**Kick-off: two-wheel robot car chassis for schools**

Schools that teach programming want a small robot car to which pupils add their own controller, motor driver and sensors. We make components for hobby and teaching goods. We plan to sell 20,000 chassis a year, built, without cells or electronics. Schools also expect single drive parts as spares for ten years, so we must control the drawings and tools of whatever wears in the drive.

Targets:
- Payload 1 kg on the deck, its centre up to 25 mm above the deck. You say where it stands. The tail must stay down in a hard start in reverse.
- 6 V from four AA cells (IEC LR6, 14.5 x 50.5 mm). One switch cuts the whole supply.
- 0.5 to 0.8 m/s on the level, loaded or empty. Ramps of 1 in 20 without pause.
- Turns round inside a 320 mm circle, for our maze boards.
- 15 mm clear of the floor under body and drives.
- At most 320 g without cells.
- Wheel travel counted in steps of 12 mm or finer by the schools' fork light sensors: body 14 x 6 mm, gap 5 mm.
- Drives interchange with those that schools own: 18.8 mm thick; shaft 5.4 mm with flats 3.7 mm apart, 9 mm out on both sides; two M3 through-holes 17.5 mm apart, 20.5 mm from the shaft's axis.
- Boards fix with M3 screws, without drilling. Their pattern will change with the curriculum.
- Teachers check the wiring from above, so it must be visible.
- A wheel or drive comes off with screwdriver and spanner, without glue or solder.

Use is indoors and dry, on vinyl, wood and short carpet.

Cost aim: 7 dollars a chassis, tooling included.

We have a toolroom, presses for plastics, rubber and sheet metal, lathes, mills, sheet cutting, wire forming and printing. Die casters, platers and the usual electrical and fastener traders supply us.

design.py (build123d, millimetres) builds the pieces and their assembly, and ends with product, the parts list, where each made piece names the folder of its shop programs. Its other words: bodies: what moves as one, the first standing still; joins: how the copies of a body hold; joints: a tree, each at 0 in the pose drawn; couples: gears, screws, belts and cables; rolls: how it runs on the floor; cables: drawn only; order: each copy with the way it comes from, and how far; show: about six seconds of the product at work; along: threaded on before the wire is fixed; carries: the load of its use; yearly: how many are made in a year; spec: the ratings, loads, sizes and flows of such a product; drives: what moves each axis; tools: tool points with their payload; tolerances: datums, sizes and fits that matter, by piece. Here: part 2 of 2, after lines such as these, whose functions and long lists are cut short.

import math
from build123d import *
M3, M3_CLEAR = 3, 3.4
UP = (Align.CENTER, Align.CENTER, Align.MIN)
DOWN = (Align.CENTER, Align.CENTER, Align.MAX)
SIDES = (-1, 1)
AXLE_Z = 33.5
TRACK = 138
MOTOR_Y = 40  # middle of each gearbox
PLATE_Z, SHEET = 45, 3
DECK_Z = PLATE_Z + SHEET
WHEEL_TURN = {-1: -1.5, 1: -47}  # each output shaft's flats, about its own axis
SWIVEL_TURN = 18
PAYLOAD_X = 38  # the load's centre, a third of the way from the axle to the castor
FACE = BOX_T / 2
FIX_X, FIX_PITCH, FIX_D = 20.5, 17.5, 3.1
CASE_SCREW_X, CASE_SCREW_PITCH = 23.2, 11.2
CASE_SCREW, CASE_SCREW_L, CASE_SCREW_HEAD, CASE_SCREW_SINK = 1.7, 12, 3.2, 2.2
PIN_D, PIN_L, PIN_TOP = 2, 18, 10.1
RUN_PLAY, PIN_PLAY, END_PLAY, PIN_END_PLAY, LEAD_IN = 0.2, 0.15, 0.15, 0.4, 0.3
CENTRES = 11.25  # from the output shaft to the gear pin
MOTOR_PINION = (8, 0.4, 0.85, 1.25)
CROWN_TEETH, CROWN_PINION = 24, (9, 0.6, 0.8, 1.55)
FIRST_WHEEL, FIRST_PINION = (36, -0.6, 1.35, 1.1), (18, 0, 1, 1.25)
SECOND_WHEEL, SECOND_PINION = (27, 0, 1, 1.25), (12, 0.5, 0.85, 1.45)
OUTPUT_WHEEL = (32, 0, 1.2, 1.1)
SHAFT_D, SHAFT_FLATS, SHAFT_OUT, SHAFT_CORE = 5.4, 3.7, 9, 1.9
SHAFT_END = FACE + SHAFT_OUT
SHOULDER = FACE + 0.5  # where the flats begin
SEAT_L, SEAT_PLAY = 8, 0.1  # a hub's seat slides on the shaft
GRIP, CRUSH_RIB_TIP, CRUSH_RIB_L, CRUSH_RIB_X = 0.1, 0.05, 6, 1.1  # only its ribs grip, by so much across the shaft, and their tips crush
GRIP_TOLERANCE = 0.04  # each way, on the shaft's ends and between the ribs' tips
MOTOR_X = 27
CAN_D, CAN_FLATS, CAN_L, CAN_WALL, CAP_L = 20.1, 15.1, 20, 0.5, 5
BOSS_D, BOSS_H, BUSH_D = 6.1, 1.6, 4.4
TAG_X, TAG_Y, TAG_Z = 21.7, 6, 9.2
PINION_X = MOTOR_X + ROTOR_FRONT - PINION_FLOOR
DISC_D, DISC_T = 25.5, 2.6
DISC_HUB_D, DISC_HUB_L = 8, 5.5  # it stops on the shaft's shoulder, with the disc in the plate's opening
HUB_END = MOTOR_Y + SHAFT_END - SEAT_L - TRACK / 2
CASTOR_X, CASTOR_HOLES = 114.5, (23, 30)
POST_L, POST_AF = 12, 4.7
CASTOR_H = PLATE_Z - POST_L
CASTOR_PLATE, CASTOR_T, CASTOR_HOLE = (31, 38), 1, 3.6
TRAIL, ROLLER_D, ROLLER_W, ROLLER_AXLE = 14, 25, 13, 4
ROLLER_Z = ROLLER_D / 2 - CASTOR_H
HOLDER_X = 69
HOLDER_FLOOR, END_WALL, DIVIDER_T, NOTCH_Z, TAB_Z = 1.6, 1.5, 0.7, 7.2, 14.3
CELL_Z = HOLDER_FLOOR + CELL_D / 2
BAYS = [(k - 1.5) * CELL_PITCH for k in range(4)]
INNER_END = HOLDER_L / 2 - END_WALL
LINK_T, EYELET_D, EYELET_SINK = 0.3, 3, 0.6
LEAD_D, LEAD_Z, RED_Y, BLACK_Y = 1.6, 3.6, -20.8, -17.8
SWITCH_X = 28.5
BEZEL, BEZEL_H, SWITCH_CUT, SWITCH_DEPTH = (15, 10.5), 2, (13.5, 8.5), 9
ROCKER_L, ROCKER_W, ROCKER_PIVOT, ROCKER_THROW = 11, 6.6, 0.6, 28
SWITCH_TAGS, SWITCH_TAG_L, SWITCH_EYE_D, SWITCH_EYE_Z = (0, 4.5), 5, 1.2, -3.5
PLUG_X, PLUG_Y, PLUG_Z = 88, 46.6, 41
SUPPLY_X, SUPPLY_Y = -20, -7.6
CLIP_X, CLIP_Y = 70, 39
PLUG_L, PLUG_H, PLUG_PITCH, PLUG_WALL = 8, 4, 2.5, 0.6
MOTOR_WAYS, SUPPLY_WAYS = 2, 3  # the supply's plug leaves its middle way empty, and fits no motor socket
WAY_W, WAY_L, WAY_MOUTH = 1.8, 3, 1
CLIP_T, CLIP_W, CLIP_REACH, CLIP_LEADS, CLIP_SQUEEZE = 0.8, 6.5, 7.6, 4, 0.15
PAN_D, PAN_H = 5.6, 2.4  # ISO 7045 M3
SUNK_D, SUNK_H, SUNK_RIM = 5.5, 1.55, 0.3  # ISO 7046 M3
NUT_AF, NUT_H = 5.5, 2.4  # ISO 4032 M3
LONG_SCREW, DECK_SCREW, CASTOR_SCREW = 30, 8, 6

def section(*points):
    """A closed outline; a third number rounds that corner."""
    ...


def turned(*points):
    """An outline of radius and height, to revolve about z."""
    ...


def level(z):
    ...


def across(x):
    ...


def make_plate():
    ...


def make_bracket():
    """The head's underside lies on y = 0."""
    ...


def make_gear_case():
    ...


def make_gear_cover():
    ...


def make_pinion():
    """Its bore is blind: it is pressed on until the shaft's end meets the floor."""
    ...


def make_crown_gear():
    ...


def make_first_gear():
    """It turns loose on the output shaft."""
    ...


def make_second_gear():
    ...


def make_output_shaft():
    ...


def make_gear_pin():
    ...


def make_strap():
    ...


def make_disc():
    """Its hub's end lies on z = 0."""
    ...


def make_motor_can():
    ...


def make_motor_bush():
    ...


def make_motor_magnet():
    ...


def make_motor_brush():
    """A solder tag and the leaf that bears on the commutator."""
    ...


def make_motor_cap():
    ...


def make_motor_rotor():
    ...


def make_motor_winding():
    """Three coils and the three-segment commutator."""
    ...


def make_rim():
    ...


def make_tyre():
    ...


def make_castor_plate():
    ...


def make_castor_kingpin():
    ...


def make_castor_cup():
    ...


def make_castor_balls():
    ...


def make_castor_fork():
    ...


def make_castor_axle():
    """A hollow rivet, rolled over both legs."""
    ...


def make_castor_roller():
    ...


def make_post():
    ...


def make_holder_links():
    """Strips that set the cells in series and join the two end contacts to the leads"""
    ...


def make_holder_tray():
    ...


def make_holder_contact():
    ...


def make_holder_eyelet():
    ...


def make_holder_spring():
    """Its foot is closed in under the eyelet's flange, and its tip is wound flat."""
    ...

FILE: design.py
def make_switch_case():
    end = SWITCH_CUT[0] / 2 - 0.15
    with BuildPart() as case:
        with BuildSketch():
            RectangleRounded(*BEZEL, 0.6)
        extrude(amount=BEZEL_H)
        chamfer(case.edges().group_by(Axis.Z)[-1], 0.4)
        Box(2 * end, SWITCH_CUT[1] - 0.3, SWITCH_DEPTH, align=DOWN)
        for side in SIDES:  # catches under the plate
            extrude(Plane.XZ * section((side * end, -SHEET), (side * (end + 0.65), -SHEET), (side * end, 1 - SWITCH_DEPTH)), 2, both=True)
        with Locations((0, 0, -4)):
            Box(ROCKER_L + 0.4, ROCKER_W + 0.3, SWITCH_DEPTH, align=UP, mode=Mode.SUBTRACT)
        with Locations((0, 0, ROCKER_PIVOT)):
            Cylinder(0.65, ROCKER_W + 1.4, rotation=(90, 0, 0), mode=Mode.SUBTRACT)
    return case.part


def make_switch_rocker():
    with BuildPart() as rocker:
        end = ROCKER_L / 2
        side = section((-end, ROCKER_PIVOT), (-3.4, 5.9, 0.3), (0.6, 2.9, 8), (end - 0.2, 2.4, 0.3), (end, ROCKER_PIVOT), (end - 1.3, -2.6), (0, -1.2))
        extrude(Plane.XZ * side, ROCKER_W / 2, both=True)
        with Locations((0, 0, ROCKER_PIVOT)):
            Cylinder(0.6, ROCKER_W + 1.3, rotation=(90, 0, 0))
    return rocker.part


def make_switch_tag():
    with BuildPart() as tag:
        Box(0.5, 2.8, SWITCH_TAG_L, align=DOWN)
        with Locations((0, 0, SWITCH_EYE_Z)):
            Cylinder(SWITCH_EYE_D / 2, 1, rotation=(0, 90, 0), mode=Mode.SUBTRACT)
    return tag.part


# ---------------------------------------------------------------- plugs and lead clips (bought)

def plug(ways):
    """Its leads enter at x = 0, and a latch on its underside keys it."""
    width, under = (ways - 1) * PLUG_PITCH + WAY_W + 2 * PLUG_WALL, -PLUG_H / 2
    latch = section((PLUG_L - 1, under), (PLUG_L - 2.5, under - 1.4), (1.5, under - 1.4), (1.5, under - 0.8), (PLUG_L - 3, under - 0.8), (PLUG_L - 3, under))
    with BuildPart() as housing:
        with BuildSketch(across(0)):
            Rectangle(width, PLUG_H)
        extrude(amount=PLUG_L)
        chamfer(housing.edges().group_by(Axis.X)[-1], LEAD_IN)
        with BuildSketch(across(0)):  # finger flange
            Rectangle(width + 2 * PLUG_WALL, PLUG_H)
        extrude(amount=1)
        extrude(Plane.XZ * latch, PLUG_PITCH / 2, both=True)
        for side, depth in ((WAY_W, WAY_L), (WAY_MOUTH, PLUG_L)):
            with BuildSketch(across(0)):
                with GridLocations(PLUG_PITCH, 0, ways, 1):
                    Rectangle(side, side)
            extrude(amount=depth, mode=Mode.SUBTRACT)
    return housing.part


def make_motor_plug():
    return plug(MOTOR_WAYS)


def make_supply_plug():
    return plug(SUPPLY_WAYS)


def make_lead_clip():
    """It hangs from z = 0 by its screw hole, and presses up to four leads against the plate."""
    half = CLIP_LEADS * LEAD_D / 2 + 0.2
    near, far, deep = CLIP_REACH - half, CLIP_REACH + half, LEAD_D - CLIP_SQUEEZE
    side = section((-CLIP_W / 2, 0), (near, 0), (near, -deep), (far, -deep), (far, -0.3), (far + CLIP_T, -0.3), (far + CLIP_T, -deep - CLIP_T, CLIP_T),
                   (near - CLIP_T, -deep - CLIP_T, CLIP_T), (near - CLIP_T, -CLIP_T), (-CLIP_W / 2, -CLIP_T))
    with BuildPart() as clip:
        extrude(across(0) * side, CLIP_W / 2, both=True)
        Hole(M3_CLEAR / 2)
    return clip.part


# ---------------------------------------------------------------- screws and nuts (bought)

def cross_recess(top, across_wings):
    with BuildPart() as recess:
        with Locations((0, 0, top)):
            Cone(0.15 * across_wings, across_wings / 2, 0.5 * across_wings, align=DOWN)
        with BuildSketch(level(top)):
            with PolarLocations(0, 2, angular_range=180):
                Rectangle(across_wings + 1, 0.22 * across_wings)
        extrude(amount=-across_wings, mode=Mode.INTERSECT)
    return recess.part


def pan_screw(d, length, head, high, point):
    recess = cross_recess(high, 0.53 * head)
    with BuildPart() as screw:
        revolve(turned((0, high), (head / 2, high, 0.55 * high), (head / 2, 0), (d / 2, 0), (d / 2, point[1] - length), (point[0], -length), (0, -length)))
        add(recess, mode=Mode.SUBTRACT)
    return screw.part


def make_long_screw():
    return pan_screw(M3, LONG_SCREW, PAN_D, PAN_H, (1.15, 0.35))


def make_deck_screw():
    return pan_screw(M3, DECK_SCREW, PAN_D, PAN_H, (1.15, 0.35))


def make_castor_screw():
    return pan_screw(M3, CASTOR_SCREW, PAN_D, PAN_H, (1.15, 0.35))


def make_case_screw():
    return pan_screw(CASE_SCREW, CASE_SCREW_L, CASE_SCREW_HEAD, 1.4, (0.15, 1.35))


def make_holder_screw():
    recess = cross_recess(0, 3)
    with BuildPart() as screw:
        revolve(turned((0, 0), (SUNK_D / 2, 0), (SUNK_D / 2, -SUNK_RIM), (M3 / 2, -SUNK_H), (M3 / 2, -DECK_SCREW), (0, -DECK_SCREW)))
        add(recess, mode=Mode.SUBTRACT)
    return screw.part


def make_nut():
    with BuildPart() as nut:
        Cylinder(3.2, NUT_H, align=UP)
        chamfer(nut.edges().filter_by(GeomType.CIRCLE), 0.35)
        with BuildSketch():
            RegularPolygon(NUT_AF / 2, 6, major_radius=False)
        extrude(amount=NUT_H, mode=Mode.INTERSECT)
        Hole(M3 / 2)
    return nut.part


# ---------------------------------------------------------------- places

def gearbox(side):
    """Both gearmotors are alike; each turns its peg to the middle of the car."""
    return Pos(0, side * MOTOR_Y, AXLE_Z) * Rot(90 * side, 0, 0)


def mesh(angle, teeth, mate, toward):
    """The angle of a mate's tooth, for a gear at that angle whose mate lies toward that direction."""
    return toward + 180 + 180 / mate - (angle - toward) * teeth / mate


def train(side):
    """The places of everything that turns in one gearbox."""
    output = WHEEL_TURN[side]
    second = mesh(output, OUTPUT_WHEEL[0], SECOND_PINION[0], 0)
    first = mesh(second, SECOND_WHEEL[0], FIRST_PINION[0], 180)
    crown = mesh(first, FIRST_WHEEL[0], CROWN_PINION[0], 0)
    rotor = crown * CROWN_TEETH / MOTOR_PINION[0]
    box = gearbox(side)
    return {"output": box * Rot(0, 0, output), "second": box * Pos(CENTRES, 0) * Rot(0, 0, second), "first": box * Rot(0, 0, first),
            "crown": box * Pos(CENTRES, 0) * Rot(0, 0, crown), "pinion": box * Pos(PINION_X, 0) * Rot(rotor, 0, 0) * Rot(0, 90, 0),
            "rotor": box * Pos(MOTOR_X, 0) * Rot(rotor, 0, 0), "wheel": box * Rot(0, 0, output) * Pos(0, 0, MOTOR_Y - TRACK / 2) * Rot(180, 0, 0)}


if __name__ == "__main__":
    plate, bracket, case, cover, strap, disc = make_plate(), make_bracket(), make_gear_case(), make_gear_cover(), make_strap(), make_disc()
    pinion, crown, first, second, shaft, pin = make_pinion(), make_crown_gear(), make_first_gear(), make_second_gear(), make_output_shaft(), make_gear_pin()
    can, cap, bush, magnet, brush = make_motor_can(), make_motor_cap(), make_motor_bush(), make_motor_magnet(), make_motor_brush()
    rotor, winding, rim, tyre, post = make_motor_rotor(), make_motor_winding(), make_rim(), make_tyre(), make_post()
    contact, rivet, spring, tag, nut = make_holder_contact(), make_holder_eyelet(), make_holder_spring(), make_switch_tag(), make_nut()
    long_screw, deck_screw, castor_screw = make_long_screw(), make_deck_screw(), make_castor_screw()
    case_screw, holder_screw, clip, motor_plug = make_case_screw(), make_holder_screw(), make_lead_clip(), make_motor_plug()

    boxes = [gearbox(side) for side in SIDES]
    trains = [train(side) for side in SIDES]
    motors = [box * Pos(MOTOR_X, 0) * Rot(180, 0, 0) for box in boxes]  # their tags point outward, clear of the holder
    fixings = [gearbox(side) * Pos(FIX_X, up * side * FIX_PITCH / 2) for side in SIDES for up in (1, -1)]
    castor = Pos(CASTOR_X, 0, CASTOR_H)
    fork = castor * Rot(0, 0, SWIVEL_TURN)
    roller = fork * Pos(TRAIL, 0, ROLLER_Z) * Rot(90, 0, 0)
    posts = [castor * place for place in GridLocations(*CASTOR_HOLES, 2, 2)]
    holder, switch = Pos(HOLDER_X, 0, DECK_Z) * Rot(0, 0, 180), Pos(SWITCH_X, 0, DECK_Z)  # the holder's leads leave toward the nose
    clips = [*[Pos(CLIP_X, side * CLIP_Y, PLATE_Z) * Rot(0, 0, 90 - 90 * side) for side in SIDES], Pos(0, 0, PLATE_Z) * Rot(0, 0, 180)]
    minus, plus = ([holder * Pos(way * end * (INNER_END - LINK_T), y, CELL_Z) * Rot(0, -90 * way * end, 0) for end, y in zip(SIDES * 2, BAYS)] for way in (1, -1))
    flip = Rot(180, 0, 0)

    assembly = Compound(children=[
        Pos(0, 0, PLATE_Z) * plate,  # Plate-1
        *[Pos(FIX_X, side * (MOTOR_Y + out * (FACE + SHEET / 2)) + SHEET / 2, DECK_Z) * Rot(90, 0, 0) * bracket for side in SIDES for out in SIDES],  # Bracket
        *[box * case for box in boxes],  # Gear case
        *[box * flip * cover for box in boxes],  # Gear cover
        *[box * Pos(CASE_SCREW_X, side * CASE_SCREW_PITCH / 2, FACE - CASE_SCREW_SINK) * case_screw for box in boxes for side in SIDES],  # Case screw
        *[box * Pos(CENTRES, 0, PIN_TOP - PIN_L) * pin for box in boxes],  # Gear pin
        *[box * strap for box in boxes],  # Motor strap
        *[motor * can for motor in motors],  # Motor can
        *[motor * cap for motor in motors],  # Motor cap
        *[motor * Pos(x, 0) * bush for motor in motors for x in (-BOSS_H, CAN_L + CAP_L - CAN_WALL)],  # Motor bush
        *[motor * Rot(turn, 0, 0) * magnet for motor in motors for turn in (0, 180)],  # Motor magnet
        *[motor * place * brush for motor in motors for place in (Pos(), Pos(2 * TAG_X, 0) * Rot(0, 0, 180))],  # Motor brush
        *[t["rotor"] * rotor for t in trains],  # Motor rotor
        *[t["rotor"] * winding for t in trains],  # Motor winding
        *[t["pinion"] * pinion for t in trains],  # Pinion
        *[t["crown"] * crown for t in trains],  # Crown gear
        *[t["first"] * first for t in trains],  # First gear
        *[t["second"] * second for t in trains],  # Second gear
        *[t["output"] * shaft for t in trains],  # Output shaft
        *[t["output"] * Pos(0, 0, SHOULDER) * disc for t in trains],  # Encoder disc
        *[t["wheel"] * rim for t in trains],  # Rim
        *[t["wheel"] * tyre for t in trains],  # Tyre
        *[fixing * Pos(0, 0, -FACE - SHEET) * flip * long_screw for fixing in fixings],  # Motor screw
        *[fixing * Pos(0, 0, FACE + SHEET) * nut for fixing in fixings],  # Nut
        castor * make_castor_plate(),  # Castor plate-1
        castor * make_castor_kingpin(),  # Castor kingpin-1
        castor * make_castor_cup(),  # Castor cup-1
        castor * make_castor_balls(),  # Castor balls-1
        fork * make_castor_fork(),  # Castor fork-1
        roller * make_castor_axle(),  # Castor axle-1
        roller * make_castor_roller(),  # Castor roller-1
        *[place * post for place in posts],  # Post
        *[place * Pos(0, 0, -CASTOR_T) * flip * castor_screw for place in posts],  # Castor screw
        *[place * Pos(0, 0, POST_L + SHEET) * deck_screw for place in posts],  # Deck screw
        holder * make_holder_tray(),  # Holder tray-1
        holder * make_holder_links(),  # Holder links-1
        *[place * contact for place in plus],  # Holder contact
        *[place * rivet for place in minus],  # Holder eyelet
        *[place * spring for place in minus],  # Holder spring
        *[holder * Pos(0, side * BAYS[-1], HOLDER_FLOOR) * holder_screw for side in SIDES],  # Holder screw
        *[Pos(HOLDER_X, side * BAYS[-1], PLATE_Z - NUT_H) * nut for side in SIDES],  # Nut
        *[place * clip for place in clips],  # Lead clip
        *[place * Pos(0, 0, SHEET) * deck_screw for place in clips],  # Deck screw
        *[place * Pos(0, 0, -CLIP_T - NUT_H) * nut for place in clips],  # Nut
        switch * make_switch_case(),  # Switch case-1
        switch * make_switch_rocker(),  # Switch rocker-1
        *[switch * Pos(x, 0, -SWITCH_DEPTH) * tag for x in SWITCH_TAGS],  # Switch tag
        *[Pos(PLUG_X, side * PLUG_Y, PLUG_Z) * motor_plug for side in SIDES],  # Motor plug
        Pos(SUPPLY_X, SUPPLY_Y, PLUG_Z) * Rot(0, 0, 180) * make_supply_plug(),  # Supply plug-1
    ])


# ---------------------------------------------------------------- product

MOTOR = "small brushed DC motor 130, 3-6 V, 9600 rpm, 1.2 A stalled, knurled shaft"
CASTOR = "swivel castor 25 x 13, top plate 38 x 31, 10 kg"
HOLDER = "battery holder 4 x AA, 58 x 63 x 15, leads, 6 V"
SWITCH = "rectangular rocker switch 15 x 10.5, cut-out 13.5 x 8.5, for 3 mm panels, 1-pole, 3 A"
PLUG = "keyed wire-to-wire crimp plug with latch, 2.5 pitch, 3 A"
YELLOW = "#f7d410 plastic"
NAMES = {1: "left", 2: "right"}
BAY_PARTS = ["Holder tray-1", "Holder links-1", *[f"Holder {name}-{k}" for name in ("contact", "eyelet", "spring") for k in range(1, 5)]]


def made(folder, material, finish, **more):
    return {"folder": folder, "material": material, "finish": finish, **more}


def part_of(unit, material, finish, grams, **more):
    return {"bought": unit, "material": material, "finish": finish, "grams": grams, **more}


def thread(male, start, end):
    return {"male": male, "d": M3, "pitch": 0.5, "from": [0, 0, start], "to": [0, 0, end]}


def grip_sizes(diameter, *levels):
    return {"features": [{"at": [round(diameter / 2, 2), 0, round(z, 2)], "size": [-GRIP_TOLERANCE, GRIP_TOLERANCE]} for z in levels]}


def pair(name, n):
    return [f"{name}-{2 * n - 1}", f"{name}-{2 * n}"]


def lead(finish, *points):
    """A lead through those points. At each it heads along a fourth entry, or else from the point before to the one after."""
    places = [Vector(p[:3]) for p in points]
    ways = [Vector(p[3]) if len(p) > 3 else b - a for p, a, b in zip(points, places[:1] + places[:-1], places[1:] + places[-1:])]
    return {"d": LEAD_D, "finish": finish, "through": [["frame", list(p), list(way.normalized())] for p, way in zip(places, ways)]}


def clipped(x, screw_y, side, place, way):
    """A lead's run through a clip that reaches to that side of its screw, toward the tail (1) or the nose (-1); place 0 lies next to the screw."""
    y = screw_y + side * (CLIP_REACH + (place - (CLIP_LEADS - 1) / 2) * LEAD_D)
    return [(x + way * end * CLIP_W / 2, y, PLATE_Z - LEAD_D / 2, (way, 0, 0)) for end in SIDES]


def plugged(x, y, way):
    """A lead's end, crimped in the plug's way at y."""
    return [(x + way * depth, y, PLUG_Z, (way, 0, 0)) for depth in (0, WAY_L)]


def motor_leads(side):
    """Red from the upper tag and black from the lower one, through the middle of the motor's clip to its own plug."""
    x, y, back = MOTOR_X + TAG_X, side * (MOTOR_Y + TAG_Z), (1, 0, 0)
    red, black = (clipped(CLIP_X, side * CLIP_Y, side, k, 1) for k in (1, 2))
    return [lead("red pvc", (x, y, AXLE_Z + TAG_Y, back), *red, *plugged(PLUG_X, side * (PLUG_Y - PLUG_PITCH / 2), 1)),
            lead("black pvc", (x, y, AXLE_Z - TAG_Y, back), (55, side * 50.5, 29.5), (60.5, side * 49, 38), *black, *plugged(PLUG_X, side * (PLUG_Y + PLUG_PITCH / 2), 1))]


def drive_bodies(n):
    return {f"{NAMES[n]} wheel": [f"Output shaft-{n}", f"Encoder disc-{n}", f"Rim-{n}", f"Tyre-{n}"],
            f"{NAMES[n]} second gear": [f"Second gear-{n}"], f"{NAMES[n]} first gear": [f"First gear-{n}"], f"{NAMES[n]} crown": [f"Crown gear-{n}"],
            f"{NAMES[n]} rotor": [f"Motor rotor-{n}", f"Motor winding-{n}", f"Pinion-{n}"]}


def hinge(name, at, axis, on="frame", **more):
    return {"name": name, "type": "hinge", "on": on, "moves": name, "at": list(at), "axis": list(axis), **more}


def drive_joints(n):
    y, forward = SIDES[n - 1] * MOTOR_Y, (0, -1, 0)
    return [*[hinge(f"{NAMES[n]} {name}", (x, y, AXLE_Z), forward) for name, x in (("wheel", 0), ("second gear", CENTRES), ("first gear", 0), ("crown", CENTRES))],
            hinge(f"{NAMES[n]} rotor", (MOTOR_X, y, AXLE_Z), (SIDES[n - 1], 0, 0))]


def drive_couples(n):
    """3 x 4 x 1.5 x 2.67 = 48 turns of the rotor to one of the wheel."""
    stages = [("second gear", "wheel", -OUTPUT_WHEEL[0] / SECOND_PINION[0], "Second gear", "Output shaft"),
              ("first gear", "second gear", -SECOND_WHEEL[0] / FIRST_PINION[0], "First gear", "Second gear"),
              ("crown", "first gear", -FIRST_WHEEL[0] / CROWN_PINION[0], "Crown gear", "First gear"),
              ("rotor", "crown", CROWN_TEETH / MOTOR_PINION[0], "Pinion", "Crown gear")]
    return [{"follows": f"{NAMES[n]} {follows}", "drive": f"{NAMES[n]} {drive}", "ratio": ratio, "between": [f"{a}-{n}", f"{b}-{n}"]} for follows, drive, ratio, a, b in stages]


def put(copies, way, travel):
    return {"put": copies, "from": list(way), "travel": travel}


def drive_steps(n):
    out, inward = (0, SIDES[n - 1], 0), (0, -SIDES[n - 1], 0)
    motor, gearmotor, wheel = (f"{NAMES[n]} {name}" for name in ("motor", "gearmotor", "tyred rim"))
    motor_parts = [f"Motor {name}-{n}" for name in ("can", "cap", "rotor", "winding")] + pair("Motor bush", n) + pair("Motor magnet", n) + pair("Motor brush", n)
    inner, outer = pair("Bracket", n)
    return [
        {"group": motor, "steps": [{"put": motor_parts}, put([f"Pinion-{n}"], (-1, 0, 0), 10)]},
        {"group": gearmotor, "steps": [
            {"put": [f"Gear case-{n}"]},
            *[put([f"{name}-{n}"], out, 40) for name in ("Gear pin", "Output shaft", "Second gear", "First gear")],
            put([f"@{motor}"], out, 30), put([f"Crown gear-{n}"], out, 30), put([f"Gear cover-{n}"], out, 30),  # the gears are greased first
            put(pair("Case screw", n), inward, 20), put([f"Motor strap-{n}"], (1, 0, 0), 30), put([f"Encoder disc-{n}"], inward, 10)]},
        put([inner], (0, 0, 1), 35), put([f"@{gearmotor}"], (0, 0, -1), 35), put([outer], out, 15),
        # The upper screw goes first; a spanner holds each nut from below while its screw is turned
        *[step for nut, screw in zip(pair("Nut", n), pair("Motor screw", n)) for step in (put([nut], (0, 0, -1), 30), put([screw], out, 35))],
        {"group": wheel, "steps": [{"put": [f"Rim-{n}"]}, put([f"Tyre-{n}"], out, 30)]}]


def four(name):
    return [f"{name}-{k}" for k in range(1, 5)]


SWIVEL = math.radians(SWIVEL_TURN)
LEAD_START = HOLDER_X - INNER_END
LEAD_LEVEL = DECK_Z + LEAD_Z
DROP_X, DROP_Y, DROP_Z = 32, 14.5, PLATE_Z + SHEET / 2  # both leads go down through the hole on the right of the switch
SWITCH_OUT, SWITCH_IN = ((SWITCH_X + x, 0, DECK_Z - SWITCH_DEPTH + SWITCH_EYE_Z) for x in SWITCH_TAGS)

product = {
    "name": "Two-wheel acrylic robot car chassis",
    "yearly": 20000,
    "pieces": {
        "Plate": made("plate", "acrylic", "clear"),
        "Bracket": made("bracket", "acrylic", "clear"),
        "Gear case": made("gear_case", "ABS", YELLOW),
        "Gear cover": made("gear_cover", "ABS", YELLOW),
        "Motor strap": made("motor_strap", "PP", "clear", flexible=True),
        "Pinion": made("pinion", "PA6", "white plastic"),
        "Crown gear": made("crown_gear", "acetal (POM)", "white plastic"),
        "First gear": made("first_gear", "PA6", "white plastic"),
        "Second gear": made("second_gear", "acetal (POM)", "white plastic"),
        "Output shaft": made("output_shaft", "acetal (POM)", "white plastic"),
        "Encoder disc": made("encoder_disc", "ABS", "black plastic"),
        "Rim": made("rim", "ABS", YELLOW),
        "Tyre": made("tyre", "rubber NR", "black rubber"),
        "Gear pin": {"bought": f"ISO2338 {PIN_D}x{PIN_L}"},
        "Motor can": part_of(MOTOR, "steel", "zinc steel", 5.2),
        "Motor cap": part_of(MOTOR, "nylon", "white plastic", 1),
        "Motor bush": part_of(MOTOR, "sintered bronze", "bronze", 0.2),
        "Motor magnet": part_of(MOTOR, "ferrite", "ferrite", 2),
        "Motor brush": part_of(MOTOR, "phosphor bronze", "bronze", 0.05),
        "Motor rotor": part_of(MOTOR, "steel", "steel", 4.3),
        "Motor winding": part_of(MOTOR, "copper", "copper", 2),
        "Castor plate": part_of(CASTOR, "steel", "zinc steel", 8.3),
        "Castor kingpin": part_of(CASTOR, "steel", "zinc steel", 2.1),
        "Castor cup": part_of(CASTOR, "steel", "zinc steel", 1),
        "Castor balls": part_of(CASTOR, "steel", "steel", 1),
        "Castor fork": part_of(CASTOR, "steel", "zinc steel", 10),
        "Castor axle": part_of(CASTOR, "steel", "zinc steel", 1.3),
        "Castor roller": part_of(CASTOR, "PP", "white plastic", 5),
        "Post": part_of(f"hexagon standoff M3 x {POST_L}, female-female, {POST_AF} across flats, brass", "brass", "brass", 1.3,
                        threads=[thread(False, 0, POST_L / 2), thread(False, POST_L, POST_L / 2)]),
        "Holder tray": part_of(HOLDER, "PP", "black plastic", 11.5),
        "Holder links": part_of(HOLDER, "steel, nickel plated", "nickel", 0.6),
        "Holder contact": part_of(HOLDER, "brass", "brass", 0.15),
        "Holder eyelet": part_of(HOLDER, "brass", "brass", 0.15),
        "Holder spring": part_of(HOLDER, "spring steel, nickel plated", "nickel", 0.2, flexible=True),
        "Switch case": part_of(SWITCH, "pa66", "black plastic", 1.2),
        "Switch rocker": part_of(SWITCH, "pa66", "#e8202a plastic", 0.4),
        "Switch tag": part_of(SWITCH, "brass", "nickel", 0.06),
        "Motor plug": part_of(f"{PLUG}, {MOTOR_WAYS} ways", "pa66", "black plastic", 0.25),
        "Supply plug": part_of(f"{PLUG}, {SUPPLY_WAYS} ways", "pa66", "black plastic", 0.3),
        "Lead clip": part_of("screw-on cable clip for flat cable 6.4 x 1.6, M3 hole", "nylon", "black plastic", 0.1),
        "Case screw": {"bought": f"TAPPING {CASE_SCREW}x{CASE_SCREW_L}"},
        # All M3 screws have a dry nylon locking patch (DIN 267-28), as liquid threadlock crazes acrylic; they are listed plain
        "Motor screw": {"bought": f"ISO7045 M3x{LONG_SCREW}"},
        "Deck screw": {"bought": f"ISO7045 M3x{DECK_SCREW}"},
        "Castor screw": {"bought": f"ISO7045 M3x{CASTOR_SCREW}"},
        "Holder screw": part_of(f"countersunk screw, cross recess, ISO 7046 M3 x {DECK_SCREW}", "steel", "zinc steel", 0.5, threads=[thread(True, -SUNK_H, -DECK_SCREW)]),
        "Nut": {"bought": "ISO4032 M3"},
    },
    "bodies": {"frame": ["Plate-1"], **drive_bodies(1), **drive_bodies(2),
               "swivel": ["Castor fork-1", "Castor axle-1"], "roller": ["Castor roller-1"], "rocker": ["Switch rocker-1"]},
    # The tyre is stretched over its rim, and its beads lie between lip and rib
    "joins": [["Switch case-1", "Plate-1", "snap"],
              *[[f"{a}-{n}", f"{b}-{n}", how] for n in NAMES for a, b, how in (
                  ("Pinion", "Motor rotor", "press"), ("Encoder disc", "Output shaft", "press"), ("Rim", "Output shaft", "press"), ("Tyre", "Rim", "press"),
                  ("Motor strap", "Gear case", "snap"), ("Motor strap", "Gear cover", "snap"))]],
    # Wheel and disc hold by their ribs alone; the sizes across the flats keep the same band
    "tolerances": {"Output shaft": grip_sizes(SHAFT_D, *[side * (SHAFT_END - DISC_T / 2) for side in SIDES]),
                   "Rim": grip_sizes(SHAFT_D - GRIP, HUB_END + SEAT_L - CRUSH_RIB_L / 2), "Encoder disc": grip_sizes(SHAFT_D - GRIP, DISC_HUB_L + DISC_T / 2)},
    "joints": [*drive_joints(1), *drive_joints(2),
               hinge("swivel", (CASTOR_X, 0, CASTOR_H), (0, 0, 1)),
               hinge("roller", (CASTOR_X + TRAIL * math.cos(SWIVEL), TRAIL * math.sin(SWIVEL), ROLLER_D / 2), (math.sin(SWIVEL), -math.cos(SWIVEL), 0), on="swivel"),
               hinge("rocker", (SWITCH_X, 0, DECK_Z + ROCKER_PIVOT), (0, -1, 0), range=[0, ROCKER_THROW], holds_by=["Switch rocker-1", "Switch case-1"])],
    "couples": [*drive_couples(1), *drive_couples(2)],
    # rated: without pause, at 0.45 A and 1 W in the winding; peak: stalled, at 1.2 A; speed: without load
    "drives": [{"joint": f"{NAMES[n]} wheel", "by": [f"Motor can-{n}", f"Motor rotor-{n}"], "rated": 0.03, "peak": 0.11, "speed": 1200, "brake": False} for n in NAMES],
    "rolls": {"along": [-1, 0, 0], "wheels": [["left wheel", "Tyre-1"], ["right wheel", "Tyre-2"], ["roller", "Castor roller-1"]]},
    "tools": [{"on": "Plate-1", "at": [PAYLOAD_X, 0, DECK_Z], "payload_kg": 1}],
    "carries": [{"on": ["Plate-1"], "newtons": 10}],
    # One rail: four AA cells, 6 V; 0.5 A on the level, 0.9 A at rated torque, 2.4 A with both motors stalled. Leads are 24 AWG, plugs and rocker bear 3 A.
    # Supply: holder plus > rocker > supply plug, and holder minus > supply plug. The rocker is the stop: it cuts all that the driver gets.
    # Left motor: its own red and black lead > Motor plug-1, for the driver's channel A. Right motor: likewise > Motor plug-2, for channel B.
    # The motors face each other, so plus on each red lead turns both wheels the same way. There is no brake and no fuse.
    # The kit is sold without cells, controller, dual H-bridge and fork sensors. The buyer's bridge closes the circuit between the three plugs;
    "cables": [
        lead("red pvc", (LEAD_START, -RED_Y, LEAD_LEVEL), (LEAD_START - 3, -RED_Y, LEAD_LEVEL, (-1, 0, 0)), (DROP_X - 0.6, DROP_Y + 1, DROP_Z, (0, 0, -1)),
             (*SWITCH_IN, (0, -1, 0))),
        lead("red pvc", (*SWITCH_OUT, (-1, 0, 0)), *clipped(0, 0, -1, 0, -1), *plugged(SUPPLY_X, SUPPLY_Y + PLUG_PITCH, -1)),
        # The black lead passes behind the switch
        lead("black pvc", (LEAD_START, -BLACK_Y, LEAD_LEVEL), (LEAD_START - 3, -BLACK_Y, LEAD_LEVEL, (-1, 0, 0)), (DROP_X + 0.6, DROP_Y - 1, DROP_Z, (0, 0, -1)),
             (36.5, 8.5, 40.5), (38.5, 0, 40), (30, -10, 42, (-1, 0, 0)), *clipped(0, 0, -1, 3, -1), *plugged(SUPPLY_X, SUPPLY_Y - PLUG_PITCH, -1)),
        *motor_leads(-1), *motor_leads(1)],
    "order": [
        {"put": ["Plate-1"]},
        *drive_steps(1), *drive_steps(2),
        {"group": "castor", "steps": [
            {"put": [f"Castor {name}-1" for name in ("plate", "kingpin", "cup", "balls", "fork", "axle", "roller")]},
            put(four("Post"), (0, 0, 1), 10),
            *[{"put": [screw], "path": [[0, 0, -7], [0, 20 * side, 0]]} for screw, side in zip(four("Castor screw"), SIDES * 2)]]},
        put(["@castor"], (0, 0, -1), 20), put(four("Deck screw"), (0, 0, 1), 15),
        put(BAY_PARTS, (0, 0, 1), 20), put(pair("Holder screw", 1), (0, 0, 1), 25), put(pair("Nut", 3), (0, 0, -1), 10),
        put([f"Deck screw-{k}" for k in (5, 6, 7)], (0, 0, 1), 15), put([f"Lead clip-{k}" for k in (1, 2, 3)], (0, 0, -1), 10),
        put([f"Nut-{k}" for k in (7, 8, 9)], (0, 0, -1), 10),
        put(["Switch case-1", "Switch rocker-1", *pair("Switch tag", 1)], (0, 0, 1), 20),
        put([*pair("Motor plug", 1), "Supply plug-1"], (0, 0, -1), 10),  # each motor's leads are soldered on, and carry their plug, before it is mounted
        put(["@left tyred rim"], (0, -1, 0), 20), put(["@right tyred rim"], (0, 1, 0), 20)],
    "show": [{"move": {"rocker": ROCKER_THROW}, "seconds": 0.4},
             {"move": {"roll": 40, "swivel": -SWIVEL_TURN}, "seconds": 0.5}, {"move": {"roll": 300}, "seconds": 2},
             {"move": {"roll": 240, "swivel": 180 - SWIVEL_TURN}, "seconds": 0.9}, {"move": {"roll": 0}, "seconds": 1.8},
             {"move": {"rocker": 0}, "seconds": 0.4}],
    "spec": {"grams": 275, "volts": 6},
}
